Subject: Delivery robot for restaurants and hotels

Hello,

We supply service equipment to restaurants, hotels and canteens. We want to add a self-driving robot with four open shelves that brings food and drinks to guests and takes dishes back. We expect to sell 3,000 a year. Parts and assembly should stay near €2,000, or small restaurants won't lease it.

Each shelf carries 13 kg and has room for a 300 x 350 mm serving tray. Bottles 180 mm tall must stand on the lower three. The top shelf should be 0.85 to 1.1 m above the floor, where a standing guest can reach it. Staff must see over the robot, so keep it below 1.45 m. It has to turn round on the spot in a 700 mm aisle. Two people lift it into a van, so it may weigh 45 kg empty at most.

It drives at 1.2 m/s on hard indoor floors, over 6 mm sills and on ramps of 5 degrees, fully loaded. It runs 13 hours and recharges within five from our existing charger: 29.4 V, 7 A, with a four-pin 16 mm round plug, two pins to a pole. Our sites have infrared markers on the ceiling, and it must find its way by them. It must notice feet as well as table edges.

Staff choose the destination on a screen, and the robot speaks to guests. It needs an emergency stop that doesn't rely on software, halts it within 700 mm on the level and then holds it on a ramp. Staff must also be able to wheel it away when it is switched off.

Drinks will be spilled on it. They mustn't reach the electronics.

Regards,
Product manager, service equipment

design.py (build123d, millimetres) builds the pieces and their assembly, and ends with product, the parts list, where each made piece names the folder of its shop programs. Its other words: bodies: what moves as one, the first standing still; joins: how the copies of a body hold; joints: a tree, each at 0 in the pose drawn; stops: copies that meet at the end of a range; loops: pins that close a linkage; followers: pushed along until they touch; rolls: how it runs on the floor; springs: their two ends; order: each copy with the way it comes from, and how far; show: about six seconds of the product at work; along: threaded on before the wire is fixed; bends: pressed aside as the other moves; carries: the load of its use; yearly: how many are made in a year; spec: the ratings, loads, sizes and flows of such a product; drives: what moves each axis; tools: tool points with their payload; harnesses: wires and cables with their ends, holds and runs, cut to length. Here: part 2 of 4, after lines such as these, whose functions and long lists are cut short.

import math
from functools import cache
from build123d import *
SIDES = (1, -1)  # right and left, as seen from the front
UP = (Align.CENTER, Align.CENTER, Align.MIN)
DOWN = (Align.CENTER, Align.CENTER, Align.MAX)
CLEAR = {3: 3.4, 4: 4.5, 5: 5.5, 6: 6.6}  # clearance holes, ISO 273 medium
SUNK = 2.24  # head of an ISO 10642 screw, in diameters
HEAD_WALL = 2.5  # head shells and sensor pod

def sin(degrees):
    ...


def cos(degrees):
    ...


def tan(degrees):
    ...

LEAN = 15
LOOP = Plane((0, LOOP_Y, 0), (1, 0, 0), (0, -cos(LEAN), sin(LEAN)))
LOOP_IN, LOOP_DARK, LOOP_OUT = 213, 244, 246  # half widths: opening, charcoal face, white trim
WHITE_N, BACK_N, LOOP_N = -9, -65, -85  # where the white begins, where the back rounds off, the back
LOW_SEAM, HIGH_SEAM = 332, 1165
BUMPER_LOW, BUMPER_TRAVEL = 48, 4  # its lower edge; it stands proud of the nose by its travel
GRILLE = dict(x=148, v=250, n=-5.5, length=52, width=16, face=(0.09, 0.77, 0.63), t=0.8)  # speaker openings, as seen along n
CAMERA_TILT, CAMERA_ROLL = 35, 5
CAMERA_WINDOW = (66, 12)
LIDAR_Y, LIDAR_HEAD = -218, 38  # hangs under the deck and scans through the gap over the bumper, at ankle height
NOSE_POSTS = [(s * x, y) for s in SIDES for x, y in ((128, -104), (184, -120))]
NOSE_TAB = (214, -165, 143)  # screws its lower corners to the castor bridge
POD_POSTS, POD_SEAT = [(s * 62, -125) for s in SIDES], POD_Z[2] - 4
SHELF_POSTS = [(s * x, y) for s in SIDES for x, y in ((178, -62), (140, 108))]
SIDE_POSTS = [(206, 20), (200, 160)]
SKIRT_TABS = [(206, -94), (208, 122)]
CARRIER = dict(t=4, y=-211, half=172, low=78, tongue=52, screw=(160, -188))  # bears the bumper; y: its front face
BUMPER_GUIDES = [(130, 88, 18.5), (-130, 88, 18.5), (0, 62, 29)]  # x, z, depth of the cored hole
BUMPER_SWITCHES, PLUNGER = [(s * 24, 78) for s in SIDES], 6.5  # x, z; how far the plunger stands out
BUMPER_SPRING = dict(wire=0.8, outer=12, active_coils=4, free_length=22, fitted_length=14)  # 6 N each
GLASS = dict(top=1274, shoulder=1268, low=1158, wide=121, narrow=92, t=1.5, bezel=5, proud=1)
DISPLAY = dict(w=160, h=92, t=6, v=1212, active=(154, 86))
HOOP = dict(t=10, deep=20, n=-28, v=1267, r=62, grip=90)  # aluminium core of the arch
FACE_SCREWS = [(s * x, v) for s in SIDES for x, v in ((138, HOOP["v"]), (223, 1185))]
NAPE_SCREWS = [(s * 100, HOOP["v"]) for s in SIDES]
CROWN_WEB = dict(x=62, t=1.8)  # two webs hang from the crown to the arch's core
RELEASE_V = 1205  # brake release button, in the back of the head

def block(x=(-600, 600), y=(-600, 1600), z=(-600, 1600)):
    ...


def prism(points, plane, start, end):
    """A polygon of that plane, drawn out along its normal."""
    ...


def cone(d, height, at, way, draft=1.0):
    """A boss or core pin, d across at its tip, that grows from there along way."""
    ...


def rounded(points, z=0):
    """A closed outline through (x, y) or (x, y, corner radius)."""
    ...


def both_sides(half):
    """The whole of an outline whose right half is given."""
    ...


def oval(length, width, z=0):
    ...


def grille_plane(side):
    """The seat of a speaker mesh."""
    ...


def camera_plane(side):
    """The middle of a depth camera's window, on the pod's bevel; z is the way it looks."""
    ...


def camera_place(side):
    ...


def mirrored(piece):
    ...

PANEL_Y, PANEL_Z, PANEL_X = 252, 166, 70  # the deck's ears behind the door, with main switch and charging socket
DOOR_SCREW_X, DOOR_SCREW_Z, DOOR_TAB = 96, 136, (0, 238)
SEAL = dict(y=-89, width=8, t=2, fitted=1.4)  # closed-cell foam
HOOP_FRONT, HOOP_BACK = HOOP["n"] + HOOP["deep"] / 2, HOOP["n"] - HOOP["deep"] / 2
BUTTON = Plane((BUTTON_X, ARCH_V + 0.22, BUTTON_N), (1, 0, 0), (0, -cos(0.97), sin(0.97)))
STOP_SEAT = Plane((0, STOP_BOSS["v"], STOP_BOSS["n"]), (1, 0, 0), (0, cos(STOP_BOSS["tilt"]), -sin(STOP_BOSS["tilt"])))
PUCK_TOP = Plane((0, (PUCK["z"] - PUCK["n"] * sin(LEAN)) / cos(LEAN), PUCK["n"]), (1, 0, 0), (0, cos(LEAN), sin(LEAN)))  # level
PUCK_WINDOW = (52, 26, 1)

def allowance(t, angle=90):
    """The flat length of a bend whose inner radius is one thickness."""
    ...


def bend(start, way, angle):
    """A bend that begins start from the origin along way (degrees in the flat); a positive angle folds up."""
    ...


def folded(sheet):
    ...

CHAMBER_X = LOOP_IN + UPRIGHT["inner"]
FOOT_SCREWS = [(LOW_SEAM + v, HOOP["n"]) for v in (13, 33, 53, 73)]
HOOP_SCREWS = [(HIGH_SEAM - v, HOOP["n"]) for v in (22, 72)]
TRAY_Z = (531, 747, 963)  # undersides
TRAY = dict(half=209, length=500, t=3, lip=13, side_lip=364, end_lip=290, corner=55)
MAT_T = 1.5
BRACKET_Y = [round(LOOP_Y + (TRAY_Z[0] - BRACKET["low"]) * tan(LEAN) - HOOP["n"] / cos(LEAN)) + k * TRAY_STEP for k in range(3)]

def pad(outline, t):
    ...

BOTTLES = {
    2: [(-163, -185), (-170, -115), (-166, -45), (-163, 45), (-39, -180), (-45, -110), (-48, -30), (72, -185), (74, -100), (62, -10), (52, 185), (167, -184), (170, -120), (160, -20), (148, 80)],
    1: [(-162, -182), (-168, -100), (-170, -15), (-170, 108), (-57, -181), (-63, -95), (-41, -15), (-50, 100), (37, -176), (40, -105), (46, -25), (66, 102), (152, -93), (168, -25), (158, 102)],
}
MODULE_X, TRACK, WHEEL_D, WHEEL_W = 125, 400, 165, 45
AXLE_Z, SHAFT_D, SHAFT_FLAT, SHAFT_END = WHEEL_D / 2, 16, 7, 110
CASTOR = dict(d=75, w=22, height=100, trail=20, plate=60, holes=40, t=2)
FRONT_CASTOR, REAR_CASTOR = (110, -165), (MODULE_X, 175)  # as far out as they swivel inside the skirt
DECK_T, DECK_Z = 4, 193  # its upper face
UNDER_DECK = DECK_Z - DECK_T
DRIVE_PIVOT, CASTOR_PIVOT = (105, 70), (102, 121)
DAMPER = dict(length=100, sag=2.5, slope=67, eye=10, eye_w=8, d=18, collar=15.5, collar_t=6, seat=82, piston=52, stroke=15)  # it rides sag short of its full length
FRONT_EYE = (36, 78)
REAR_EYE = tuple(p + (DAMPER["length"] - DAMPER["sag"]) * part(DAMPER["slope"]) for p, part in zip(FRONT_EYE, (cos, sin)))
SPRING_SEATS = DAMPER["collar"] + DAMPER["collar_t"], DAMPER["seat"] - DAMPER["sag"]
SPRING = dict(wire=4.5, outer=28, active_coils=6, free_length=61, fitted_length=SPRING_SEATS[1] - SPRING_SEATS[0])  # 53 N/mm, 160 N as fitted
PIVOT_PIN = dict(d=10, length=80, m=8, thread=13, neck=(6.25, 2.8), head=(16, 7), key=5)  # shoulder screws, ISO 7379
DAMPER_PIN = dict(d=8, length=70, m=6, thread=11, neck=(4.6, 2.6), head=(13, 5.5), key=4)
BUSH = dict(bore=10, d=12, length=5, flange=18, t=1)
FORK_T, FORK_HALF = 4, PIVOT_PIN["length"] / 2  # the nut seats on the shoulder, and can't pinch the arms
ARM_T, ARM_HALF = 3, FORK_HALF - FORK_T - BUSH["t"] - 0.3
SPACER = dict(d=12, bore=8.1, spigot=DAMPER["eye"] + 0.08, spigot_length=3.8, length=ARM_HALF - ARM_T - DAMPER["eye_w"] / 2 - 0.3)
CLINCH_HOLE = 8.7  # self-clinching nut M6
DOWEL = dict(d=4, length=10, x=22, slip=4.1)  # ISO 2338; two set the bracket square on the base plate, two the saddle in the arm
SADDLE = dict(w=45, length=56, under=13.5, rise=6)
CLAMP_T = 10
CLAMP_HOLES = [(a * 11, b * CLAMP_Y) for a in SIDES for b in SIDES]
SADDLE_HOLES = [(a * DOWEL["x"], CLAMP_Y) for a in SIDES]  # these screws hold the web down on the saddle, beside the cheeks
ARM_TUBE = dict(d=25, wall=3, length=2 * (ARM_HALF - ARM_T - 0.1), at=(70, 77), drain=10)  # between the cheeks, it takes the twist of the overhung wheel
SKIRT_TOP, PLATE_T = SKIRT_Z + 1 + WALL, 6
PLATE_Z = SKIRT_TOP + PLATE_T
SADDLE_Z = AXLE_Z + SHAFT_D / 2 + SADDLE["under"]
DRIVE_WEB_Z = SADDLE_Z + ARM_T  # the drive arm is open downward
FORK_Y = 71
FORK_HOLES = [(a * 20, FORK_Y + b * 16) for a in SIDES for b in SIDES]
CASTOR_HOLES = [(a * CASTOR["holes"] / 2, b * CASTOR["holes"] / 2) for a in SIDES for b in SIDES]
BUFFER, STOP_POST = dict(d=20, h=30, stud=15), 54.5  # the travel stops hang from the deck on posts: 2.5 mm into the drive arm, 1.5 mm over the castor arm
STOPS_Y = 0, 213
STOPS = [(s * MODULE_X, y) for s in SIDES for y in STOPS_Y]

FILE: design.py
def channel(t, half, floor_z, cheek, web_holes=(), reamed=(), slots=(), dowel_y=None, cheek_holes=()):
    """A U of sheet, half wide outside. The cheek's outline, holes and level slots (y, z, length, width) are given as they stand; at dowel_y the web has a hole and a slot."""
    start = half - 2 * t
    flat = lambda y, z, *rest: (start + allowance(t) + abs(z - floor_z) - 2 * t, y, *rest)
    windows = [Pos(s * x, y) * Rot(0, 0, 90) * oval(length, width) for s in SIDES for x, y, length, width in (flat(*p) for p in slots)]
    pairs = lambda points: both_sides([flat(*p) for p in points])
    sheet = dict(t=t, outline=pairs(cheek), holes=[*web_holes, *pairs(cheek_holes)], reamed=pairs(reamed), windows=windows, bends=[bend(start, 0, 90), bend(start, 180, 90)])
    if dowel_y is not None:
        sheet["drilled"] = [(DOWEL["x"], dowel_y, DOWEL["slip"])]
        windows.append(Pos(-DOWEL["x"], dowel_y) * oval(DOWEL["slip"] + 2, DOWEL["slip"]))
    return sheet


def arm_bracket_sheet():
    z = PLATE_Z + 2 * FORK_T
    cheek = [(45, z), (45, 74, 10), (88, 133, 12), (114, 133, 12), (118, z + 3, 6), (102, z + 3, 2), (102, z)]
    return channel(FORK_T, FORK_HALF, PLATE_Z, cheek, [(*p, CLINCH_HOLE) for p in FORK_HOLES], [(*p, PIVOT_PIN["d"]) for p in (DRIVE_PIVOT, CASTOR_PIVOT)], dowel_y=FORK_Y)


def drive_arm_sheet():
    z = DRIVE_WEB_Z - 2 * ARM_T
    cheek = [(-28, z), (-28, 67, 10), (117, 58, 12), (117, 81, 11), (55, z - 3, 20), (24, z - 3, 2), (24, z)]
    pins = [(*DRIVE_PIVOT, BUSH["d"]), (*FRONT_EYE, DAMPER_PIN["d"])]
    drains = [(*ARM_TUBE["at"], ARM_TUBE["drain"])]
    sheet = channel(ARM_T, ARM_HALF, DRIVE_WEB_Z, cheek, [(*p, CLEAR[6]) for p in CLAMP_HOLES], pins, [(-4, AXLE_Z - 0.5, 30, 19)], dowel_y=0, cheek_holes=drains)
    sheet["drilled"] += [(*p, CLEAR[6]) for p in SADDLE_HOLES]
    return sheet


def castor_arm_sheet():
    z, y, tail = CASTOR["height"] + 2 * ARM_T, REAR_CASTOR[1], STOPS_Y[1] + 12
    cheek = [(y - 33, z), (y - 33, z + 3, 2), (92, z + 3, 10), (58, 180, 9), (84, 180, 10), (150, z + 20, 40), (tail, z + 10, 5), (tail, z)]
    nuts = [(a, y + b, CLINCH_HOLE) for a, b in CASTOR_HOLES]
    return channel(ARM_T, ARM_HALF, CASTOR["height"], cheek, (), [(*CASTOR_PIVOT, BUSH["d"]), (*REAR_EYE, DAMPER_PIN["d"])]) | {"drilled": nuts}


def make_arm_bracket():
    return folded(arm_bracket_sheet())


def make_drive_arm():
    return folded(drive_arm_sheet())


def make_arm_tube():
    with BuildPart() as tube:
        with BuildSketch(Plane.YZ):
            Circle(ARM_TUBE["d"] / 2)
            Circle(ARM_TUBE["d"] / 2 - ARM_TUBE["wall"], mode=Mode.SUBTRACT)
        extrude(amount=ARM_TUBE["length"] / 2, both=True)
    return tube.part


def make_castor_arm():
    return folded(castor_arm_sheet())


def saddle_section():
    s = SADDLE
    with BuildSketch() as section:
        RectangleRounded(s["w"], s["under"] + s["rise"], 1, align=(Align.CENTER, Align.MIN))
        with Locations((0, s["under"] + SHAFT_D / 2)):
            Circle(SHAFT_D / 2, mode=Mode.SUBTRACT)
    return section.sketch.face()


def make_shaft_saddle():
    with BuildPart() as saddle:
        extrude(Plane.YZ * saddle_section(), SADDLE["length"] / 2, both=True)
        with Locations(*CLAMP_HOLES):
            Hole(CLEAR[6] / 2)
        with Locations(*SADDLE_HOLES):
            Hole(3)
        with Locations(*both_sides([(DOWEL["x"], 0)])):
            Hole(DOWEL["d"] / 2)
    return saddle.part


def make_shaft_clamp():
    with BuildPart() as clamp:
        Box(SADDLE["length"], SADDLE["w"], CLAMP_T)
        with Locations(*CLAMP_HOLES):
            Hole(3)
    return clamp.part


def turned(profile):
    """A piece turned about z from (r, z) or (r, z, corner radius)."""
    with BuildPart() as piece:
        with BuildSketch(Plane.XZ):
            add(Face(rounded(profile)))
        revolve(axis=Axis.Z)
    return piece.part


def ring(bore, d, low, high):
    return turned([(bore / 2, low), (d / 2, low), (d / 2, high), (bore / 2, high)])


PIN_CHAMFER = 0.5


def make_damper_spacer():
    """Pressed into the damper's eye, it is the eye's bearing too."""
    s, c = SPACER, PIN_CHAMFER
    r, spigot, bore, end, tip = s["d"] / 2, s["spigot"] / 2, s["bore"] / 2, s["length"], -s["spigot_length"]
    return turned([(bore, tip), (spigot - c, tip), (spigot, tip + c), (spigot, 0), (r, 0), (r, end - c), (r - c, end), (bore, end)])


def coil(spring):
    return ring(spring["outer"] - 2 * spring["wire"], spring["outer"], 0, spring["fitted_length"])  # the coil's envelope


def make_suspension_spring():
    return coil(SPRING)


def make_bumper_spring():
    return coil(BUMPER_SPRING)


# ---------------------------------------------------------------- chassis: all of it

DECK_HALF, DECK_FLANGE = 244, 40
BRIDGE = dict(t=4, half=42, width=76, ear=16)
BRIDGE_HOLES = [(a * 14, FRONT_CASTOR[1] + b * 22) for a in SIDES for b in SIDES]
POST_D, POST_THREAD = 20, 16
REAR_POST = (200, 98, PLATE_Z)
BRIDGE_TOP = CASTOR["height"] + BRIDGE["t"]
# The brace closes the bridge to a box, and its struts lean out and back from the castors to the deck, along the thrust of a sill.
BRACE = dict(t=4, half=147.5, slope=60, floor=(-194, -125), flange=(-176, -96), screw=209, screws=(-164, -108), tip=219)
BRACE_SCREWS = [(s * BRACE["screw"], y) for s in SIDES for y in BRACE["screws"]]
BATTERY = dict(w=89, length=240, h=150, y=45)  # on its long edge, so that it passes the door
PAD = dict(length=60, width=26, t=3, fitted=2.7)  # soft foam, 25 kPa at a quarter, faced with slip film: the pack slides out with 20 N
# The battery box is the frame's backbone: two like Z sides, each screwed by its floor to the base plate and by four tabs to the deck.
BOX = dict(t=3, inside=BATTERY["w"] / 2 + PAD["fitted"], y=54, floor=14, screw=64, tip=74)
BOX_TABS = [(-176, -164, -153), (-74, -51, -42), (42, 51, 74), (153, 164, 176)]  # along a side: from, screw, to
BOX_WINDOWS = dict(at=(-108, 0, 108), z=136, length=72, high=56, r=22)
BOX_FLOOR_HOLES = [(34, y) for y in (-164, -90, -30, 30, 90, 164)]
BOX_SIDES = [Pos(0, BOX["y"], PLATE_Z) * Rot(0, 0, a) for a in (0, 180)]
BOX_SCREWS = [(s * BOX["screw"], BOX["y"] + y) for s in SIDES for _, y, _ in BOX_TABS]
BOX_FLOOR_SCREWS = both_sides([(x, BOX["y"] + y) for x, y in BOX_FLOOR_HOLES])
BOX_END = BATTERY["length"] / 2 + 2
KEEPER = dict(t=2, width=70, high=45, foot=25)
KEEPER_HOLES = [(s * 22, 17) for s in SIDES]
KEEPERS = [Pos(0, BATTERY["y"], PLATE_Z + BOX["t"]) * Rot(0, 0, a) * Pos(0, BOX_END) for a in (180, 0)]
KEEPER_SCREWS = [k * Pos(*p, KEEPER["t"]) for k in KEEPERS for p in KEEPER_HOLES]
STRAP = dict(t=2, width=30, y=BOX["y"] + BOX_TABS[2][1], tip=72)
STRAP_SCREWS = both_sides([(BOX["screw"], STRAP["y"])])  # they go through the deck into the box's third tabs
DECK_SCREWS = BRACE_SCREWS + [p for p in BOX_SCREWS if p not in STRAP_SCREWS]
BATTERY_Z = PLATE_Z + BOX["t"] + PAD["fitted"]
BATTERY_TOP = BATTERY_Z + BATTERY["h"]
FOOT = dict(t=19.5, web=4, rib=3.5, sole=6, boss=12, front=-8, back=-48, top=LOW_SEAM + 88, heel=-64, high=29, heel_high=15, draft=1, stock=0.5)
FOOT_X, FOOT_HOLES = 228, (-156, -120, -99, -78)
FOOT_CLAMP = (-146, 218)  # a hole by which the mill holds the heel
GROMMET, REAR_GROMMET, BRACE_GROMMET = (66, -50), (86, 220), (0, -158)
DRIVER = dict(x=121, y=48, w=110, length=76)
COMPUTER = dict(x=-123, y=45, w=100, length=90)
POWER_BOARD = dict(x=113, y=168, w=110, length=76)
CONTROL_BOARD = dict(x=-120, y=165, w=80, length=60)
AUDIO_BOARD = dict(x=0, y=-122, w=60, length=36)
BRAKE_BOARD = dict(x=128, y=-42, w=70, length=50)
BOARD_T, BOARD_CORNER, BOARD_LIFT = 1.6, 2, 6
BOARD_Z = DECK_Z + BOARD_LIFT
SPEAKER = dict(x=148, y=-168, width=31, screws=32)
LIDAR_DROP, LIDAR_HOLES = 42, [(s * 23, LIDAR_Y + y) for s in SIDES for y in (-14, 14)]
LIDAR_Z = UNDER_DECK - LIDAR_DROP
CAMERA = dict(length=72, h=18, deep=10, gap=SEAL["fitted"], screws=11, socket=25, knee=14)
CAMERA_BACK = HEAD_WALL + CAMERA["gap"] + CAMERA["deep"]
MOUNT_T = 3
# Cable clips on the deck: bundle diameter, x, y, and the way from the cable to the screw.
CLIPS = {6: [(-22, -86, -90), (62, -86, -90), (-150, -70, 0), (128, -94, 90), (-106, -60, 0)], 4: [(197, -45, 180), (197, 60, 0)]}
CLIP_REACH, CLIP_WALL = 10, 1.2
DRAINS = [(69, -214, 25, 60), (110, -130, 90, 36), (198, -84, 90, 20)]  # slots in the deck under the pod's seam and the ends of the cover's seal: x, y, angle, length


def corners(board):
    """The four screws of a board or unit."""
    return [(board["x"] + a * (board["w"] / 2 - 4), board["y"] + b * (board["length"] / 2 - 4)) for a in SIDES for b in SIDES]


BOARD_HOLES = [p for board in (POWER_BOARD, CONTROL_BOARD, AUDIO_BOARD, BRAKE_BOARD, COMPUTER) for p in corners(board)]
SPEAKER_HOLES = [(s * SPEAKER["x"] + k * SPEAKER["screws"], SPEAKER["y"]) for s in SIDES for k in SIDES]
CLIP_HOLES = [(x + CLIP_REACH * cos(way), y + CLIP_REACH * sin(way)) for places in CLIPS.values() for x, y, way in places]


def dowels(y):
    return [(s * MODULE_X + k * DOWEL["x"], y) for s in SIDES for k in SIDES]


def base_plate_sheet():
    wheel = TRACK / 2 - WHEEL_W / 2 - 2.5
    half = [(42, -203, 6), (42, -112, 40), (82, -74, 40), (138, -74, 30), (170, -104, 10), (214, -104, 4), (214, -84, 4), (wheel, -84, 4), (wheel, -36, 12), (83, -36, 6), (83, 32, 6)]
    half += [(wheel, 32, 12), (wheel, 83, 3), (216, 83, 4), (216, 131, 4), (190, 131, 4), (178, 112, 30), (150, 96, 30), (100, 96, 30), (57, 128, 40), (57, 246, 6)]
    holes = [(s * MODULE_X + x, y) for s in SIDES for x, y in FORK_HOLES] + BRIDGE_HOLES + both_sides([REAR_POST[:2]])
    threads = both_sides(SKIRT_TABS) + [DOOR_TAB] + BOX_FLOOR_SCREWS + [(p.position.X, p.position.Y) for p in KEEPER_SCREWS]
    return dict(t=PLATE_T, outline=both_sides(half), holes=[(*p, CLEAR[6]) for p in holes], tapped=[(*p, 4) for p in threads], dowels=[(*p, DOWEL["d"]) for p in dowels(FORK_Y)])


def castor_bridge_sheet():
    b, t, (castor_x, y) = BRIDGE, BRIDGE["t"], FRONT_CASTOR
    first = b["half"] - 2 * t
    second = first + allowance(t) + CASTOR["height"] - PLATE_Z - 3 * t
    wing = lambda x, *rest: (second + allowance(t) + x - b["half"] - t, *rest)
    knee = NOSE_TAB[0] - 2 * t
    third = wing(knee)[0]
    ear = third + allowance(t) + NOSE_TAB[2] - CASTOR["height"] - 2 * t
    front = [wing(knee - 1, -b["width"] / 2, 10), wing(knee - 1, -b["ear"] / 2, 0.8), (ear + b["ear"] / 2, -b["ear"] / 2, 6)]
    half = [(x, y + v, r) for x, v, r in front] + [(x, y - v, r) for x, v, r in reversed(front)]
    holes = [wing(castor_x + u, y + v, CLEAR[6]) for u, v in CASTOR_HOLES] + [wing(*CARRIER["screw"], CLEAR[4])]
    bends = [bend(third, way, 90) for way in (0, 180)] + [bend(start, way, angle) for way in (0, 180) for start, angle in ((second, -90), (first, 90))]
    return dict(t=t, outline=both_sides(half), holes=both_sides(holes) + [(*p, CLINCH_HOLE) for p in BRIDGE_HOLES], tapped=both_sides([(ear, y, 4)]), bends=bends)


def bumper_carrier_sheet():
    """Its flange lies on the castor bridge, and its face hangs down before it."""
    c, t, (screw_x, screw_y) = CARRIER, CARRIER["t"], CARRIER["screw"]
    start = -c["y"] - 2 * t
    face = lambda x, z, *rest: (x, -start - allowance(t) - (BRIDGE_TOP - t - z), *rest)
    half = [face(20, c["tongue"], 8), face(56, c["low"], 10), face(c["half"], c["low"], 8), (c["half"], screw_y + 8, 4), (screw_x - 8, screw_y + 8, 4), (screw_x - 8, BRACE["floor"][0] - 1, 2)]
    holes = [face(x, z, 5.8) for x, z, _ in BUMPER_GUIDES] + [face(x, z, 12.2) for x, z in BUMPER_SWITCHES]  # the guides have room to cock
    return dict(t=t, outline=both_sides(half), holes=holes, tapped=both_sides([(screw_x, screw_y, 4)]), bends=[bend(start, 270, -90)])


def camera_mount(side):
    """Where a depth camera's bracket stands on the deck, facing -y, and the height of its knee."""
    back = camera_plane(side).offset(-CAMERA_BACK)
    knee = back.from_local_coords((0, -CAMERA["knee"], 0))
    return Plane((knee.X, knee.Y, DECK_Z), back.x_dir, (0, 0, 1)).location, knee.Z - DECK_Z


MOUNT_HOLES = [(s * 10, 14) for s in SIDES]
MOUNT_SCREWS = [(camera_mount(s)[0] * Pos(*p)).position for s in SIDES for p in MOUNT_HOLES]


def camera_bracket_sheet(side):
    t = MOUNT_T
    setback = 2 * t * tan(CAMERA_TILT / 2)
    knee = allowance(t) + camera_mount(1)[1] - 4 * t - setback
    y = setback - knee - allowance(t, CAMERA_TILT) - CAMERA["knee"]
    holes = [(s * CAMERA["screws"] * cos(CAMERA_ROLL), y - s * side * CAMERA["screws"] * sin(CAMERA_ROLL), 3.2) for s in SIDES]  # they set the camera's roll
    return dict(t=t, outline=both_sides([(17, y - 6, 2), (17, 21, 3)]), holes=holes, tapped=[(*p, 3) for p in MOUNT_HOLES], bends=[bend(knee, 270, CAMERA_TILT), bend(-2 * t, 270, 90)])


def deck_sheet():
    t, slot = DECK_T, BOX["inside"] + 1.5
    start = PANEL_Y - 2 * t
    ear = lambda z: start + allowance(t) + DECK_Z - 2 * t - z
    side = DECK_HALF - 2 * t
    flange = side + allowance(t) + DECK_FLANGE - 2 * t
    half = [(66, -237.5, 480), (170, -209, 200), (side - 2, -178, 6), (side - 2, -168, 1), (flange, -168, 6), (flange, 116, 6), (side - 9, 116, 8), (side - 9, 175, 90)]
    half += [(170, start - 6, 90), (104, start - 3, 2), (104, ear(DOOR_SCREW_Z - 8), 4), (86, ear(DOOR_SCREW_Z - 8), 6), (55, ear(PANEL_Z - 12), 6), (55, start - 12, 4), (slot, start - 22, 4), (slot, -78, 4)]
    holes = both_sides([(*REAR_POST[:2], CLEAR[6]), (*GROMMET, 20), (*REAR_GROMMET, 20)]) + [(*p, CLEAR[6]) for p in STOPS + BRACE_SCREWS + BOX_SCREWS]
    holes += [(PANEL_X, ear(PANEL_Z), 16.2), (-PANEL_X, ear(PANEL_Z), 12.2)] + [(p.X, p.Y, CLEAR[3]) for p in MOUNT_SCREWS]
    m4 = NOSE_POSTS + POD_POSTS + SHELF_POSTS + CLIP_HOLES + both_sides(SIDE_POSTS + [(DOOR_SCREW_X, ear(DOOR_SCREW_Z))])
    m3 = BOARD_HOLES + corners(DRIVER) + SPEAKER_HOLES + LIDAR_HOLES
    vents = [Pos(COMPUTER["x"], COMPUTER["y"]) * oval(COMPUTER["w"] - 40, COMPUTER["length"] - 50)]
    vents += [Pos(s * x, y) * Rot(0, 0, s * angle) * oval(length, 5) for s in SIDES for x, y, angle, length in DRAINS]
    soles = both_sides([(FOOT_X, y, CLEAR[6]) for y in FOOT_HOLES])
    return dict(t=t, outline=both_sides(half), holes=holes, drilled=soles, windows=vents, tapped=[(*p, 4) for p in m4] + [(*p, 3) for p in m3], bends=[bend(start, 90, -90), bend(side, 0, -90), bend(side, 180, -90)])


def hat(t, half, high, slope=90):
    """A U with outward flanges, half wide under its floor and so high over all: its bends, and where a height on a wall and an x on a flange lie in the flat."""
    setback = t * tan(slope / 2)
    first = half - 2 * setback
    wall = lambda z: first + allowance(t, slope) + z / sin(slope) - 2 * setback
    second = wall(high - t) - setback
    flange = lambda x: second + allowance(t, slope) + x - half - (high - t) / tan(slope) - setback
    return [bend(start, way, angle) for start, angle in ((second, -slope), (first, slope)) for way in (0, 180)], wall, flange


def bridge_brace_sheet():
    b, t = BRACE, BRACE["t"]
    bends, _, flange = hat(t, b["half"], UNDER_DECK - BRIDGE_TOP, b["slope"])
    foot, head = bends[-1]["start"] + allowance(t, b["slope"]) + 3 * t, bends[0]["start"] - 3 * t
    front, back = ([(foot, low, 10), (head, high, 10), (flange(b["tip"]), high, 4)] for low, high in zip(b["floor"], b["flange"]))
    nuts = [(FRONT_CASTOR[0] + u, FRONT_CASTOR[1] + v) for u, v in CASTOR_HOLES] + [(flange(b["screw"]), y) for y in b["screws"]]
    return dict(t=t, outline=both_sides(front + back[::-1]), holes=both_sides([(*p, CLINCH_HOLE) for p in nuts]) + [(*BRACE_GROMMET, 20)], bends=bends)


def battery_box_side_sheet():
    b, t, w = BOX, BOX["t"], BOX_WINDOWS
    bends, wall, flange = hat(t, b["inside"] + t, UNDER_DECK - PLATE_Z)
    edge, tip, end = bends[0]["start"] - 4, flange(b["tip"]), BOX_TABS[-1][2]
    tabs = [p for first, _, last in BOX_TABS for p in ((edge, first, 3), (tip, first, 3), (tip, last, 3), (edge, last, 3))]
    windows = [Pos(wall(w["z"] - PLATE_Z), y) * rounded(both_sides([(w["high"] / 2, k * w["length"] / 2, w["r"]) for k in (-1, 1)])) for y in w["at"]]
    keepers = [(side.inverse() * p).position for side in BOX_SIDES for p in KEEPER_SCREWS]
    holes = [(p.X, p.Y, CLEAR[4]) for p in keepers if p.X > 0] + [(flange(b["screw"]), y, CLINCH_HOLE) for _, y, _ in BOX_TABS]
    outline = [(b["floor"], -end, 4), *tabs[1:-1], (b["floor"], end, 4)]
    return dict(t=t, outline=outline, holes=holes, sunk=[(*p, 4) for p in BOX_FLOOR_HOLES], windows=windows, bends=bends[::2])


def battery_keeper_sheet():
    k, t = KEEPER, KEEPER["t"]
    top = 2 * t - allowance(t) - (k["high"] - 2 * t)
    return dict(t=t, outline=both_sides([(k["width"] / 2, top, 4), (k["width"] / 2, k["foot"], 4)]), holes=[(*p, CLEAR[4]) for p in KEEPER_HOLES], bends=[bend(-2 * t, 270, 90)])


def battery_strap_sheet():
    s, t = STRAP, STRAP["t"]
    first = BOX["inside"] - t
    second = first + allowance(t) + BATTERY_TOP + PAD["fitted"] - DECK_Z - 3 * t
    flange = lambda x: second + allowance(t) + x - first - 3 * t
    bends = [bend(start, way, angle) for start, angle in ((second, 90), (first, -90)) for way in (0, 180)]
    return dict(t=t, outline=both_sides([(flange(s["tip"]), k * s["width"] / 2, 3) for k in (-1, 1)]), holes=both_sides([(flange(BOX["screw"]), 0, CLEAR[6] + 1)]), bends=bends)


def make_base_plate():
    return folded(base_plate_sheet())


def make_castor_bridge():
    return folded(castor_bridge_sheet())


def make_bridge_brace():
    return folded(bridge_brace_sheet())


def make_deck():
    return folded(deck_sheet())


def make_bumper_carrier():
    return folded(bumper_carrier_sheet())


def make_camera_bracket_right():
    return folded(camera_bracket_sheet(1))


def make_camera_bracket_left():
    return folded(camera_bracket_sheet(-1))


def make_battery_box_side():
    return folded(battery_box_side_sheet())


def make_battery_keeper():
    return folded(battery_keeper_sheet())


def make_battery_strap():
    return folded(battery_strap_sheet())


def battery_pad_outline():
    return rounded(both_sides([(PAD["length"] / 2, k * PAD["width"] / 2, 2) for k in (-1, 1)]))


def make_battery_pad():
    return pad(battery_pad_outline(), PAD["t"])


def camera_seal_outline():
    return oval(CAMERA["length"], CAMERA["h"])


def make_camera_seal():
    """Between a depth camera's sealed face and the pod."""
    with BuildPart() as seal:
        with BuildSketch():
            add(Face(camera_seal_outline()))
            SlotOverall(*CAMERA_WINDOW, mode=Mode.SUBTRACT)
        extrude(amount=SEAL["t"])
    return seal.part


def post_length(post):
    return UNDER_DECK - post[2]


def frame_post(length):
    r, c, deep = POST_D / 2, PIN_CHAMFER, POST_THREAD
    end = [(0, deep + 4.5), (2.5, deep + 3), (2.5, deep), (3, deep), (3, 0), (r - c, 0), (r, c)]
    return turned(end + [(a, length - z) for a, z in reversed(end)])


def make_rear_post():
    return frame_post(post_length(REAR_POST))


def make_stop_post():
    return frame_post(STOP_POST)


@cache
def foot_blank():
    """The right foot as cast, and its cored screw holes; the die opens along x, and stock lies under the sole."""
    f = FOOT
    on_loop = lambda v, n, *r: (*tuple(LOOP.from_local_coords((0, v, n)))[1:], *r)
    at_height = lambda z, n, *r: on_loop((z - n * sin(LEAN)) / cos(LEAN), n, *r)
    low, high = DECK_Z - f["stock"] - f["t"] * tan(f["draft"]), DECK_Z + f["high"]
    floor, roof = DECK_Z + f["sole"], high - f["rib"]
    outline = [at_height(low, f["front"], 2), (f["heel"], low, 2), (f["heel"], DECK_Z + f["heel_high"], 5), at_height(high, f["back"], 3), on_loop(f["top"], f["back"], 6), on_loop(f["top"], f["front"], 6)]
    front, back = f["front"] - f["rib"], f["back"] + f["rib"]
    pockets = [[at_height(floor, front, 3), at_height(floor, back, 3), on_loop(275, back, 3), on_loop(275, front, 3)]]
    pockets += [[at_height(floor, f["back"], 3), (f["heel"] - 3, floor, 2), (f["heel"] - 3, DECK_Z + f["heel_high"] - 3, 2), at_height(roof, f["back"], 3)]]
    pockets += [[on_loop(a, front, 3), on_loop(a, back, 3), on_loop(b, back, 3), on_loop(b, front, 3)] for a, b in ((279, LOW_SEAM - 2), (LOW_SEAM + 2, f["top"] - 4))]
    body = extrude(Face(Plane.YZ.offset(CHAMBER_X) * rounded(outline)), f["t"], dir=(1, 0, 0), taper=f["draft"])
    screws = [(CHAMBER_X, *on_loop(v, n)) for v, n in FOOT_SCREWS]
    bosses = [cone(12, f["boss"], (x + f["boss"], y, z), (-1, 0, 0), 2) for x, y, z in screws]
    pins = [cone(3.6, f["boss"] + 2, (x - 1, y, z), (1, 0, 0), 2.8) for x, y, z in [*screws, (CHAMBER_X, *FOOT_CLAMP)]]
    rooms = [extrude(Face(Plane.YZ.offset(CHAMBER_X + f["t"] + 0.5) * rounded(p[::-1])), f["t"] + 0.5 - f["web"], dir=(-1, 0, 0), taper=2) for p in pockets]
    rooms = [r.fillet(1, r.edges().group_by(Axis.X)[0]) for r in (r.cut(*bosses) for r in rooms)]
    return body.cut(*rooms).cut(*pins), screws


@cache
def make_upright_foot_right():
    casting, screws = foot_blank()
    with BuildPart() as foot:
        add(casting)
        split(bisect_by=Plane.XY.offset(DECK_Z))
        with Locations(*[Plane(p, z_dir=(-1, 0, 0)) for p in screws]):
            Hole(3, FOOT["boss"] + 1)
        with Locations(*[Plane((FOOT_X, y, DECK_Z), z_dir=(0, 0, -1)) for y in FOOT_HOLES]):
            Hole(3, FOOT["sole"] + 2)
    return foot.part


def make_upright_foot_left():
    return mirrored(make_upright_foot_right())


# ---------------------------------------------------------------- inside the arch: all of it

HOOP_X = CHAMBER_X + HOOP["t"] / 2
SKY = dict(drop=32, screws=12, width=44, holes=17)  # ceiling camera: its seat lies so far under the puck's top
SKY_SPACER = 20
SKY_SEAT = PUCK_TOP.offset(-SKY["drop"])


def hoop_holes():
    """(at, along, thread or None, length): threads for the uprights, crown, camera and head back; clearance for the head front."""
    h = HOOP
    legs = [((s * CHAMBER_X, v, n), (s, 0, 0), 6, h["t"]) for s in SIDES for v, n in HOOP_SCREWS]
    threads = NAPE_SCREWS + [(s * x, h["v"]) for s in SIDES for x in (CROWN_WEB["x"], SKY["screws"])]
    return legs + [((x, v, HOOP_BACK), (0, 0, 1), 4 if (x, v) in threads else None, h["deep"]) for x, v in threads + FACE_SCREWS]


def make_arch_core():
    h = HOOP
    with BuildPart() as hoop:
        with BuildLine(Plane.XY.offset(h["n"])) as path:
            FilletPolyline(*both_sides([(HOOP_X, HIGH_SEAM - h["grip"]), (HOOP_X, h["v"])]), radius=h["r"])
        with BuildSketch(Plane((HOOP_X, HIGH_SEAM - h["grip"], h["n"]), (1, 0, 0), (0, 1, 0))):
            Rectangle(h["t"], h["deep"])
        sweep(path=path.line)
        for at, along, m, length in hoop_holes():
            with Locations(Plane(at, z_dir=-Vector(along))):
                Hole((m or CLEAR[4]) / 2, length + 1)
    return hoop.part


def sky_bracket_sheet():
    """Its upper face is the camera's seat; the leg hangs down behind the arch's core."""
    t, angle = MOUNT_T, 90 + LEAN
    under = SKY_SEAT.offset(-t)
    setback = t * tan(angle / 2)
    corner = (under.origin.Z - (HOOP_BACK - SKY_SPACER)) / cos(LEAN)
    y = corner - setback + allowance(t, angle) + under.from_local_coords((0, corner, 0)).Y - HOOP["v"] - setback
    outline = both_sides([(SKY["width"] / 2, -10, 3), (SKY["width"] / 2, y + 7, 3)])
    return dict(t=t, outline=outline, holes=both_sides([(SKY["screws"], y, CLEAR[4])]), tapped=both_sides([(SKY["holes"], -2, 3)]), bends=[bend(corner - setback, 90, -angle)])


def make_ceiling_camera_bracket():
    return folded(sky_bracket_sheet())


# ---------------------------------------------------------------- boards


def bare_board(board):
    with BuildPart() as pcb:
        with BuildSketch():
            RectangleRounded(board["w"], board["length"], BOARD_CORNER)
            with Locations(*[(x - board["x"], y - board["y"]) for x, y in corners(board)]):
                Circle(1.6, mode=Mode.SUBTRACT)
        extrude(amount=BOARD_T)
    return pcb.part


def make_power_board():
    return bare_board(POWER_BOARD)


def make_control_board():
    return bare_board(CONTROL_BOARD)


def make_brake_board():
    return bare_board(BRAKE_BOARD)


def make_audio_board():
    return bare_board(AUDIO_BOARD)


# ---------------------------------------------------------------- bought units

# Hub motor, about z with the outer cover toward +z
STATOR = dict(d=105, yoke=74, bore=62, stack=22, teeth=27)
ROTOR = dict(gap=0.5, magnet=3, poles=30, d=120, rim=128)
MOTOR_BEARING = dict(bore=15, d=35, w=11, at=(-21, 8))  # 6202-2RS
MOTOR_BRAKE = dict(d=76, length=11, boss=56, boss_length=5.5, gap=0.3)  # its springs press on a disc that the inner cover drives


def make_motor_shaft():
    end, seat = SHAFT_END - TRACK / 2, MOTOR_BEARING["bore"] / 2
    with BuildPart() as shaft:
        add(turned([(4, end), (SHAFT_D / 2 - 1, end), (SHAFT_D / 2, end + 1), (SHAFT_D / 2, -21), (seat, -21), (seat, 18), (0, 18), (0, -4), (4, -4)]))
        add(block(y=(SHAFT_FLAT, 20), z=(end, MODULE_X + SADDLE["length"] / 2 + 0.3 - TRACK / 2)), mode=Mode.SUBTRACT)
        with Locations(Plane((0, 0, -7), z_dir=(1, 0, 0))):  # the leads leave the bore here
            Cylinder(2.5, 10, align=UP, mode=Mode.SUBTRACT)
    return shaft.part


def stator_teeth():
    s = STATOR
    with BuildSketch() as teeth:
        with PolarLocations((s["d"] + s["yoke"]) / 4 - 1, s["teeth"]):
            Rectangle((s["d"] - s["yoke"]) / 2, 4.5)
    return teeth.sketch


def make_motor_stator():
    s = STATOR
    with BuildPart() as stator:
        with BuildSketch():
            Circle(s["d"] / 2)
            Circle(s["d"] / 2 - 2, mode=Mode.SUBTRACT)
            with PolarLocations(s["d"] / 2, s["teeth"], 180 / s["teeth"]):
                Rectangle(6, 2, mode=Mode.SUBTRACT)
            add(stator_teeth())
            Circle(s["yoke"] / 2)
            Circle(s["bore"] / 2, mode=Mode.SUBTRACT)
        extrude(amount=s["stack"] / 2, both=True)
        add(ring(MOTOR_BEARING["bore"], s["bore"], -3, 3))
    return stator.part


def make_motor_winding():
    s = STATOR
    with BuildPart() as winding:
        add(ring(s["yoke"], s["d"] - 6, -s["stack"] / 2 - 4, s["stack"] / 2 + 4))
        extrude(stator_teeth(), s["stack"] / 2, both=True, mode=Mode.SUBTRACT)
        with PolarLocations(s["d"] / 2 - 3, s["teeth"], 180 / s["teeth"]):
            Box(20, 1, 40, mode=Mode.SUBTRACT)
    return winding.part


def make_motor_encoder_board():
    with BuildPart() as board:
        add(ring(30, STATOR["bore"] - 2, -3 - BOARD_T, -3))
        with Locations((0, 0, -3 - BOARD_T)), PolarLocations(23, 4, 30, 160):  # encoder chip and three Hall sensors
            Box(5, 5, 2.5, align=DOWN)
    return board.part


def make_motor_encoder_ring():
    return ring(42, 50, -12, -8)


def make_motor_bearing():
    b = MOTOR_BEARING
    r, big, w = b["bore"] / 2, b["d"] / 2 - 0.02, b["w"]
    face = [(r, 0), (r + 3, 0), (r + 3, 0.5), (big - 3, 0.5), (big - 3, 0), (big, 0)]
    return turned(face + [(a, w - z) for a, z in reversed(face)])


def make_motor_brake():
    b, bore = MOTOR_BRAKE, SHAFT_D / 2
    face = -WHEEL_W / 2 - b["gap"]
    back, end = face - b["length"], face - b["length"] - b["boss_length"]
    return turned([(bore, end), (b["boss"] / 2, end, 1), (b["boss"] / 2, back), (b["d"] / 2, back, 1), (b["d"] / 2, face), (bore, face)])


def make_motor_rotor():
    r, bore = ROTOR, STATOR["d"] + 2 * ROTOR["gap"]
    with BuildPart() as rotor:
        add(ring(bore, r["d"], -12, 12))
        with PolarLocations(bore / 2, r["poles"]):
            Box(2 * r["magnet"], 1.5, 30, mode=Mode.SUBTRACT)
    return rotor.part


def make_motor_rim():
    w, seat, bore, rim = WHEEL_W / 2, MOTOR_BEARING["d"] / 2, ROTOR["d"] / 2, ROTOR["rim"] / 2
    return turned([(0, w), (rim, w, 1), (rim, 3 - w), (bore, 3 - w), (bore, w - 3, 2), (21, w - 3, 2), (21, 8), (seat, 8), (seat, 19.2), (0, 19.2)])


def make_motor_cover():
    w, seat, bore, rim = WHEEL_W / 2, MOTOR_BEARING["d"] / 2, ROTOR["d"] / 2, ROTOR["rim"] / 2
    return turned([(8.3, -w), (rim, -w), (rim, 3 - w), (bore, 3 - w), (bore, 6 - w), (bore - 3, 6 - w), (bore - 3, 3 - w), (21, 3 - w, 2), (21, -10), (seat, -10), (seat, -21.2), (8.3, -21.2)])


def make_tyre():
    w, rim = WHEEL_W / 2, ROTOR["rim"] / 2
    grooves = [(AXLE_Z - depth, z + k) for z in (-8, 8) for k, depth in ((-1, 0), (-1, 2), (1, 2), (1, 0))]
    return turned([(rim, -w), (AXLE_Z, -w, 8), *grooves, (AXLE_Z, w, 8), (rim, w)])


CASTOR_AXLE = (0, CASTOR["trail"], CASTOR["d"] / 2 - CASTOR["height"])


def make_castor_plate():
    c = CASTOR
    with BuildPart() as plate:
        with BuildSketch():
            RectangleRounded(c["plate"], c["plate"], 6)
            with Locations(*CASTOR_HOLES):
                Circle(CLEAR[6] / 2, mode=Mode.SUBTRACT)
        extrude(amount=-c["t"])
        add(turned([(0, -1), (17, -1), (21, -6.9), (5, -6.9), (5, -14.1), (8, -14.1), (6, -16), (0, -16)]))  # upper race and king pin
    return plate.part


def make_castor_fork():
    c, top = CASTOR, -11.5
    inside = c["w"] + 3
    with BuildPart() as fork:
        with BuildSketch(Plane.YZ):
            add(Face(rounded([(-21, top), (-21, top - 9, 5), (c["trail"] - 4, CASTOR_AXLE[2] - 9, 8), (c["trail"] + 11, CASTOR_AXLE[2] - 9, 8), (21, top)])))
        extrude(amount=inside / 2 + c["t"], both=True)
        add(block((-inside / 2, inside / 2), z=(-200, top - c["t"])), mode=Mode.SUBTRACT)
        add(ring(10.2, 44, top, -7))  # lower race
        Cylinder(5.1, 40, mode=Mode.SUBTRACT)
        with Locations(Plane(CASTOR_AXLE, z_dir=(1, 0, 0))):
            Cylinder(4, inside + 2 * c["t"])
    return fork.part


def make_castor_wheel():
    r, w = CASTOR["d"] / 2, CASTOR["w"] / 2
    half = [(4.05, w + 1.3), (10, w + 1.3), (10, 5), (r - 12, 5), (r - 11, w), (r, w, 6)]
    return turned([(p[0], -p[1], *p[2:]) for p in half] + half[::-1])


def damper_eye(z):
    return Pos(0, 0, z) * Rot(0, 90, 0) * ring(DAMPER["eye"], 14, -DAMPER["eye_w"] / 2, DAMPER["eye_w"] / 2)


def make_damper_body():
    r, top = DAMPER["d"] / 2, DAMPER["piston"]
    floor = top - 4 - DAMPER["stroke"]
    with BuildPart() as body:
        add(turned([(0, 5.5), (3.9, 5.5), (3.9, 10), (r, 13), (r, top + 6), (3.05, top + 6), (3.05, top), (7, top), (7, floor), (0, floor)]))
        add(damper_eye(0))
    return body.part


def make_damper_rod():
    top, seat, end = DAMPER["piston"], DAMPER["seat"], DAMPER["length"]
    with BuildPart() as rod:
        add(turned([(0, top - 4), (6.95, top - 4), (6.95, top), (3, top), (3, seat - 3), (9.5, seat - 3), (9.5, seat), (14, seat), (14, seat + 3), (3.9, seat + 6), (3.9, end - 5.5), (0, end - 5.5)]))
        add(damper_eye(end))
    return rod.part


def make_damper_collar():
    return ring(DAMPER["d"], 29, DAMPER["collar"], DAMPER["collar"] + DAMPER["collar_t"])


def make_bush():
    b = BUSH
    low = b["t"] - b["length"]
    return turned([(b["bore"] / 2, low), (b["d"] / 2 - 0.4, low), (b["d"] / 2, low + 0.8), (b["d"] / 2, 0), (b["flange"] / 2, 0), (b["flange"] / 2, b["t"], 0.6), (b["bore"] / 2, b["t"], 0.5)])


BATTERY_SOCKET = (-25, BATTERY["y"] + BATTERY["length"] / 2 + 2, BATTERY_TOP - 12)


def make_battery():
    b = BATTERY
    with BuildPart() as pack:
        Box(b["w"], b["length"], b["h"], align=UP)
        fillet(pack.edges(), 4)
        with Locations((BATTERY_SOCKET[0], b["length"] / 2, BATTERY_SOCKET[2] - BATTERY_TOP + b["h"])):  # XT60 socket
            Box(20, 4, 12)
        with Locations((0, b["length"] / 2, 100)):  # handle
            Box(14, 36, 76)
            Box(14, 26, 64, mode=Mode.SUBTRACT)
    return pack.part


# Sockets that open upward: plug, x and y on the deck, length of the housing.
SOCKET_Z = 210
DRIVER_SOCKETS = {"right phases": ("MR30", 132, 19, 14), "right encoder": ("JST PH 8", 153, 19, 20), "left phases": ("MR30", 87, 19, 14), "left encoder": ("JST PH 8", 108, 19, 20), "supply": ("XT30", 115, 77, 13), "can": ("JST PH 3", 88, 77, 10)}
COMPUTER_SOCKETS = {"display": ("JST PHD 2x10", -148, 7, 24), "ceiling": ("JST PH 4", -128, 7, 12), "left depth": ("JST PHD 2x5", -110, 7, 14), "right depth": ("JST PHD 2x5", -90, 7, 14), "lidar": ("JST PH 4", -80, 22, 12), "audio": ("JST PH 5", -80, 38, 14), "supply": ("JST XH 2", -90, 83, 9), "serial": ("JST PH 3", -120, 83, 10)}


def sockets(unit, table, z):
    """Their housings, for a unit whose own z = 0 stands at z."""
    return [Pos(x - unit["x"], y - unit["y"], SOCKET_Z - z) * block((-w / 2, w / 2), (-4, 4), (BOARD_Z + 1 - SOCKET_Z, 0)) for _, x, y, w in table.values()]


def make_servo_driver():
    d = DRIVER
    with BuildPart() as driver:
        add(bare_board(d))
        Box(d["w"] - 18, d["length"], 10, align=UP)
        Box(d["w"] - 18, d["length"] - 34, 24, align=UP)
        with Locations((0, 0, 18)), GridLocations(8, 0, 11, 1):
            Box(5, d["length"] - 34, 6, align=UP, mode=Mode.SUBTRACT)
        add(sockets(d, DRIVER_SOCKETS, DECK_Z))
    return driver.part


def make_computer():
    with BuildPart() as computer:
        add(bare_board(COMPUTER))
        with Locations((-8, 2)):  # heat sink
            Box(50, 44, 18, align=UP)
            with Locations((0, 0, 6)), GridLocations(6, 0, 8, 1):
                Box(4, 44, 12, align=UP, mode=Mode.SUBTRACT)
        add(sockets(COMPUTER, COMPUTER_SOCKETS, BOARD_Z))
    return computer.part

def make_lidar():
    with BuildPart() as lidar:
        with BuildSketch():
            RectangleRounded(54, LIDAR_HEAD, 4)
            with Locations(*[(x, y - LIDAR_Y) for x, y in LIDAR_HOLES]):
                Circle(CLEAR[3] / 2, mode=Mode.SUBTRACT)
        extrude(amount=2)
        Box(LIDAR_HEAD, LIDAR_HEAD, 19, align=UP)
        add(turned([(0, 19), (LIDAR_HEAD / 2, 19), (LIDAR_HEAD / 2, 35, 2), (0, 35)]))
    return lidar.part


CAMERA_LENSES, LENS_D = (-28, -12, 13, 28), 7


def make_depth_camera():
    c = CAMERA
    with BuildPart() as camera:
        with BuildSketch():
            SlotOverall(c["length"], c["h"])
        extrude(amount=c["deep"])
        with Locations(*[(s * c["screws"], 0) for s in SIDES]):
            Cylinder(1.5, 6, align=UP, mode=Mode.SUBTRACT)
        with Locations(*[(x, 0, c["deep"]) for x in CAMERA_LENSES]):
            Cylinder(LENS_D / 2, 1, align=DOWN, mode=Mode.SUBTRACT)
    return camera.part


def make_camera_lens():
    return ring(0, LENS_D, -1, 0)


def make_ceiling_camera():
    with BuildPart() as camera:
        with BuildSketch():
            RectangleRounded(42, 18, 3)
            with Locations(*both_sides([(SKY["holes"], -2)])):
                Circle(CLEAR[3] / 2, mode=Mode.SUBTRACT)
        extrude(amount=2)
        Box(24, 18, 12, align=UP)
        Cylinder(6, SKY["drop"] - 5, align=UP)
        with Locations((9.5, 0), (-9.5, 0)):  # infrared lamps
            Cylinder(2.5, SKY["drop"] - 8, align=UP)
    return camera.part


def make_ceiling_window():
    return pad(oval(*PUCK_WINDOW[:2]), PUCK_WINDOW[2])


DISPLAY_SOCKET = (-30, DISPLAY["v"], -GLASS["t"] - DISPLAY["t"] - 7)


def make_display():
    d = DISPLAY
    with BuildPart() as display:
        Box(d["w"], d["h"], d["t"], align=DOWN)
        Box(*d["active"], GLASS["t"], align=UP)
        with Locations((0, 0, -d["t"])):  # its controller
            Box(-2 * DISPLAY_SOCKET[0], 45, 11, align=DOWN)
    return display.part


def make_speaker():
    with BuildPart() as speaker:
        with BuildSketch():
            SlotCenterToCenter(2 * SPEAKER["screws"], 10)
            with Locations(*both_sides([(SPEAKER["screws"], 0)])):
                Circle(CLEAR[3] / 2, mode=Mode.SUBTRACT)
        extrude(amount=2)
        Box(54, SPEAKER["width"], 22, align=UP)
        with BuildSketch(Plane.XY.offset(22)):
            SlotOverall(46, 24)
        extrude(amount=-4, taper=55, mode=Mode.SUBTRACT)
    return speaker.part


def make_speaker_mesh():
    g, seat = GRILLE, grille_plane(1)
    column = LOOP.location * Pos(g["x"], g["v"], -40) * Solid.extrude(Face(oval(g["length"] - 1.5, g["width"] - 1.5)), (0, 0, 80))
    with BuildPart() as mesh:
        add(seat.location.inverse() * column)
        Box(100, 100, g["t"], align=UP, mode=Mode.INTERSECT)
    return mesh.part


STOP_DEPTH, BUTTON_DEPTH, INLET_DEPTH = 28, 16, 7.5  # behind the panel, where the leads leave


def make_stop_button():
    return turned([(0, -STOP_DEPTH), (7.3, -STOP_DEPTH), (7.3, -12), (8, -12), (8, 0), (11, 0), (11, 5), (5.05, 5), (5.05, -8), (0, -8)])


def make_stop_button_head():
    return turned([(0, -4), (5, -4), (5, 9), (15, 9), (15, 19, 5), (0, 20)])


def make_push_button(bore=6):
    return turned([(0, -BUTTON_DEPTH), (5.3, -BUTTON_DEPTH), (5.3, -11), (6, -11), (6, 0), (7, 0), (6.5, 1.5), (4.55, 1.5), (4.55, -bore), (0, -bore)])


def make_push_button_cap():
    return ring(0, 9, -4, 1.8)


PLUNGER_TRAVEL = 5


def make_bumper_switch():
    return make_push_button(4 + PLUNGER_TRAVEL)


def make_bumper_switch_plunger():
    return ring(0, 9, -4, PLUNGER)


def make_charging_socket():
    return turned([(0, -INLET_DEPTH), (8, -INLET_DEPTH), (8, -2.5), (9.5, -2.5), (9.5, 0), (8, 0), (8, 11.5), (6.6, 11.5), (6.6, 1), (0, 1)])


def make_grommet():
    return turned([(7.5, -DECK_T - 2, 1), (10, -DECK_T - 2), (11.2, -DECK_T), (10, -DECK_T), (10, 0), (12.5, 0), (12.5, 2), (7.5, 2, 1)])


def make_cable_clip(d):
    """The cable runs along y, the screw lies toward +x."""
    with BuildPart() as clip:
        with BuildSketch(Plane.XZ):
            Rectangle(CLIP_REACH + 5, 2 * CLIP_WALL, align=(Align.MIN, Align.MIN))
            with Locations((0, d / 2 + CLIP_WALL)):
                Circle(d / 2 + CLIP_WALL)
                Circle(d / 2, mode=Mode.SUBTRACT)
        extrude(amount=5, both=True)
        with Locations((CLIP_REACH, 0)):
            Hole(2.2)
    return clip.part


def hexagon(across, low, high):
    return prism([(across / 2 / cos(30) * cos(a), across / 2 / cos(30) * sin(a)) for a in range(0, 360, 60)], Plane.XY, low, high)


def make_panel_nut(m):
    with BuildPart() as nut:
        add(hexagon(m + 2, 0, 2.5))
        Hole(m / 2)
    return nut.part


STUD = {3: 6, 4: 8}


def make_standoff(m, length):
    with BuildPart() as standoff:
        add(hexagon({3: 5.5, 4: 7}[m], 0, length))
        Cylinder(m / 2, STUD[m], align=DOWN)
        with Locations((0, 0, length)):
            Cylinder(m / 2, min(STUD[m], length - 1), align=DOWN, mode=Mode.SUBTRACT)
    return standoff.part


def make_clinch_nut():
    return turned([(3, -0.9), (CLINCH_HOLE / 2, -0.9), (CLINCH_HOLE / 2, 0), (5.5, 0), (5.5, 4), (3, 4)])


def make_travel_stop():
    b = BUFFER
    return turned([(0, -b["h"]), (b["d"] / 2, -b["h"], 1.2), (b["d"] / 2, 0), (b["d"] / 2 - 1, 0), (b["d"] / 2 - 1, -1.5), (0, -1.5)])


def make_travel_stop_stud():
    r, end = BUFFER["d"] / 2 - 1, BUFFER["stud"]
    return turned([(0, -1.5), (r, -1.5), (r, 0), (3, 0), (3, end - 0.6), (2.4, end), (0, end)])


def make_dowel():
    r, end = DOWEL["d"] / 2, DOWEL["length"]
    return turned([(0, 0), (r - 0.4, 0), (r, 0.4), (r, end - 0.4), (r - 0.4, end), (0, end)])


BUMPER_PIN = dict(d=5, length=CARRIER["t"] + BUMPER_TRAVEL, m=4, thread=8, neck=(3, 2), head=(9, 4), key=2.5)


def make_insert():
    return ring(4, 5, -BUMPER_PIN["thread"], 0)


def shoulder_screw(p):
    """The shoulder stands on z = 0."""
    r, m, end, tip, (neck, run_out), (head, high) = p["d"] / 2 - 0.02, p["m"] / 2, p["length"], -p["thread"], p["neck"], p["head"]
    with BuildPart() as piece:
        add(turned([(0, tip), (0.8 * m, tip), (m, tip + 0.2 * m), (m, -run_out), (neck / 2, -run_out), (neck / 2, 0), (r - 0.3, 0), (r, 0.3), (r, end), (head / 2, end), (head / 2, end + high, 0.6), (0, end + high)]))
        add(hexagon(p["key"], end + high / 2, end + high), mode=Mode.SUBTRACT)
    return piece.part


def lock_nut(m):
    """ISO 7040."""
    across, body, high = {6: (10, 5.2, 7), 8: (13, 6.8, 9.2)}[m]
    with BuildPart() as nut:
        add(hexagon(across, 0, body))
        add(turned([(0, body), (0.47 * across, body), (0.4 * across, high), (0, high)]))
        Hole(m / 2)
    return nut.part


KEY = {3: 2, 4: 2.5, 5: 3, 6: 4}


def screw(m, length, head, key):
    with BuildPart() as piece:
        add(turned([(0, -length), (0.38 * m, -length), (m / 2, 0.12 * m - length), *head]))
        add(hexagon(key, head[-1][1] - 0.35 * m, head[-1][1]), mode=Mode.SUBTRACT)
    return piece.part


@cache
def button_screw(m, length):
    """ISO 7380."""
    r, h = {3: 2.85, 4: 3.8, 5: 4.75, 6: 5.25}[m], 0.55 * m
    return screw(m, length, [(m / 2, 0), (r, 0), (r, 0.15 * h), (0.75 * r, 0.75 * h), (0.48 * r, h), (0, h)], KEY[m])


@cache
def sunk_screw(m, length):
    """ISO 10642."""
    return screw(m, length, [(m / 2, (1 - SUNK) * m / 2), (SUNK * m / 2, 0), (0, 0)], KEY[m])


def tapping_screw(length):
    return screw(3.9, length, [(1.95, 0), (3.7, 0), (3.7, 1.9), (2.45, 3.2), (0, 3.2)], 2.5)


# ---------------------------------------------------------------- places


def facing(at, way):
    return Plane(at, z_dir=way).location


def from_above(points, z):
    return [Pos(p[0], p[1], z) for p in points]


def from_below(points, z):
    return [Pos(p[0], p[1], z) * Rot(180, 0, 0) for p in points]


def pin_ends(points, half):
    """Both ends of pins at (y, z), right module first; z points outward and x down."""
    return [Plane((s * MODULE_X + e * half, *p), (0, 0, -1), (e, 0, 0)).location for s in SIDES for p in points for e in SIDES]


def shoulder_ends(points, half, pin, way=1):
    """Where the shoulders end of pins whose heads lie on the outer cheek; z points outward, or inward for the nuts."""
    return [facing((s * (MODULE_X + half - pin["length"]), *p), (s * way, 0, 0)) for s in SIDES for p in points]


def upside_down(z):
    return [Pos(s * MODULE_X, 0, z) * Rot(0, 180, 0) for s in SIDES]


def on_carrier(points, behind, way=1):
    """So far behind the bumper carrier's front face; z points to the back, or to the front."""
    return [facing((x, CARRIER["y"] + behind, z), (0, way, 0)) for x, z, *_ in points]


ON_LOOP = LOOP.location
PIVOTS, EYES = [DRIVE_PIVOT, CASTOR_PIVOT], [FRONT_EYE, REAR_EYE]
MOTORS = [Plane((s * TRACK / 2, 0, AXLE_Z), (0, -s, 0), (s, 0, 0)).location for s in SIDES]
SWIVELS = [(s * x, y) for x, y in (FRONT_CASTOR, REAR_CASTOR) for s in SIDES]
CASTORS = from_above(SWIVELS, CASTOR["height"])
CASTOR_SCREWS = [(x + a, y + b) for x, y in SWIVELS for a, b in CASTOR_HOLES]
FORK_SCREWS = [(s * MODULE_X + x, y) for s in SIDES for x, y in FORK_HOLES]
DAMPER_WAY = Vector(0, cos(DAMPER["slope"]), sin(DAMPER["slope"]))
DAMPERS = [Plane((s * MODULE_X, *FRONT_EYE), (1, 0, 0), DAMPER_WAY).location for s in SIDES]
POSTS = both_sides([REAR_POST])
CAMERAS = [camera_place(s) * Pos(0, 0, -CAMERA_BACK) * Rot(0, 0, 90 + 90 * s) for s in SIDES]
PADS = [k * Pos(0, 0, 28) * Rot(90, 0, 0) for k in KEEPERS] + from_below([(0, STRAP["y"])], BATTERY_TOP + PAD["fitted"])
PADS += [Plane((s * BOX["inside"], BATTERY["y"] + y, PLATE_Z + 40), (0, 1, 0), (-s, 0, 0)).location for s in SIDES for y in (-70, 70)]
PADS += [Pos(s * 30, BATTERY["y"] + y, PLATE_Z + BOX["t"]) * Rot(0, 0, 90) for s in SIDES for y in (-80, 80)]
BRACKETS = [Pos(s * LOOP_IN, y, z) * Rot(0, 0, 90 - 90 * s) for s in SIDES for y, z in zip(BRACKET_Y, TRAY_Z)]
STOP_PLACE = ON_LOOP * STOP_SEAT.location
RELEASE_PLACE = ON_LOOP * Pos(0, RELEASE_V, LOOP_N) * Rot(180, 0, 0)
BUTTON_PLACE = ON_LOOP * BUTTON.location
SWITCH_PLACE = Pos(-PANEL_X, PANEL_Y, PANEL_Z) * Rot(-90, 0, 0)
INLET_PLACE = Pos(PANEL_X, PANEL_Y - DECK_T, PANEL_Z) * Rot(-90, 0, 0)
SKY_PLACE = ON_LOOP * SKY_SEAT.location
BOTTLE_PLACES = [Pos(x, y, TRAY_Z[k] + TRAY["t"] + MAT_T) for k, points in BOTTLES.items() for x, y in points]


def from_behind(points, n):
    return [ON_LOOP * place for place in from_below(points, n)]


def each(places, piece):
    return [place * piece for place in places]


if __name__ == "__main__":
    assembly = Compound(
        children=[
            Pos(0, 0, SKIRT_TOP) * make_base_plate(),  # Base plate-1
            Pos(0, 0, PLATE_Z) * make_castor_bridge(),  # Castor bridge-1
            *each(from_above(BRIDGE_HOLES, PLATE_Z + BRIDGE["t"]), make_clinch_nut()),  # Bridge nut
            Pos(0, 0, BRIDGE_TOP) * make_bridge_brace(),  # Bridge brace-1
            *each(from_above(CASTOR_SCREWS[:8], BRIDGE_TOP + BRACE["t"]) + from_below(BRACE_SCREWS, UNDER_DECK - BRACE["t"]), make_clinch_nut()),  # Brace nut
            *each(from_below(BRIDGE_HOLES + FORK_SCREWS, SKIRT_TOP), button_screw(6, 16)),  # Chassis screw
            *each(CASTORS, make_castor_plate()),  # Castor plate
            *each(CASTORS, make_castor_fork()),  # Castor fork
            *each([c * facing(CASTOR_AXLE, (1, 0, 0)) for c in CASTORS], make_castor_wheel()),  # Castor wheel
            *each(from_below(CASTOR_SCREWS[:8], CASTOR["height"] - CASTOR["t"]), button_screw(6, 16)),  # Front castor screw
            *each(from_below(CASTOR_SCREWS[8:], CASTOR["height"] - CASTOR["t"]), button_screw(6, 12)),  # Castor screw
            *each([Pos(s * MODULE_X, 0, PLATE_Z) for s in SIDES], make_arm_bracket()),  # Arm bracket
            *each(from_above(FORK_SCREWS, PLATE_Z + FORK_T), make_clinch_nut()),  # Arm bracket nut
            *each(from_above(dowels(FORK_Y), SKIRT_TOP), make_dowel()),  # Bracket dowel
            *each(upside_down(DRIVE_WEB_Z), make_drive_arm()),  # Drive arm
            *each([Pos(s * MODULE_X, *ARM_TUBE["at"]) for s in SIDES], make_arm_tube()),  # Arm tube
            *each([Pos(s * MODULE_X, 0, CASTOR["height"]) for s in SIDES], make_castor_arm()),  # Castor arm
            *each(from_above(CASTOR_SCREWS[8:], CASTOR["height"] + ARM_T), make_clinch_nut()),  # Castor arm nut
            *each(pin_ends(PIVOTS, ARM_HALF), make_bush()),  # Pivot bush
            *each(shoulder_ends(PIVOTS, FORK_HALF, PIVOT_PIN), shoulder_screw(PIVOT_PIN)),  # Pivot pin
            *each(shoulder_ends(PIVOTS, FORK_HALF, PIVOT_PIN, -1), lock_nut(8)),  # Pivot nut
            *each(DAMPERS, make_damper_body()),  # Damper body
            *each([d * Pos(0, 0, -DAMPER["sag"]) for d in DAMPERS], make_damper_rod()),  # Damper rod
            *each(DAMPERS, make_damper_collar()),  # Damper collar
            *each([d * Pos(0, 0, SPRING_SEATS[0]) for d in DAMPERS], make_suspension_spring()),  # Suspension spring
            *each(pin_ends(EYES, DAMPER["eye_w"] / 2), make_damper_spacer()),  # Damper spacer
            *each(shoulder_ends(EYES, ARM_HALF, DAMPER_PIN), shoulder_screw(DAMPER_PIN)),  # Damper pin
            *each(shoulder_ends(EYES, ARM_HALF, DAMPER_PIN, -1), lock_nut(6)),  # Damper nut
            *each(upside_down(SADDLE_Z), make_shaft_saddle()),  # Shaft saddle
            *each(from_below(dowels(0), DRIVE_WEB_Z), make_dowel()),  # Saddle dowel
            *each(from_above([(s * MODULE_X + x, y) for s in SIDES for x, y in SADDLE_HOLES], DRIVE_WEB_Z), button_screw(6, 12)),  # Saddle screw
            *each(upside_down(AXLE_Z - SHAFT_FLAT - CLAMP_T / 2), make_shaft_clamp()),  # Shaft clamp
            *each(from_above([(s * MODULE_X + x, y) for s in SIDES for x, y in CLAMP_HOLES], DRIVE_WEB_Z), button_screw(6, 40)),  # Clamp screw
            *each(MOTORS, make_motor_shaft()),  # Motor shaft
            *each(MOTORS, make_motor_stator()),  # Motor stator
            *each(MOTORS, make_motor_winding()),  # Motor winding
            *each(MOTORS, make_motor_encoder_board()),  # Motor encoder
            *each([m * Pos(0, 0, z) for z in MOTOR_BEARING["at"] for m in MOTORS], make_motor_bearing()),  # Motor bearing
            *each(MOTORS, make_motor_brake()),  # Motor brake
            *each(MOTORS, make_motor_rotor()),  # Motor rotor
            *each(MOTORS, make_motor_encoder_ring()),  # Motor encoder ring
            *each(MOTORS, make_motor_rim()),  # Motor rim
            *each(MOTORS, make_motor_cover()),  # Motor cover
            *each(MOTORS, make_tyre()),  # Tyre
            *each(BOX_SIDES, make_battery_box_side()),  # Battery box side
            *each(from_below(BOX_SCREWS, UNDER_DECK - BOX["t"]), make_clinch_nut()),  # Box nut
            *each(from_above(BOX_FLOOR_SCREWS, PLATE_Z + BOX["t"]), sunk_screw(4, 10)),  # Box screw
            Pos(0, BATTERY["y"], BATTERY_Z) * make_battery(),  # Battery-1
            *each(KEEPERS, make_battery_keeper()),  # Battery keeper
            *each(KEEPER_SCREWS, button_screw(4, 12)),  # Keeper screw
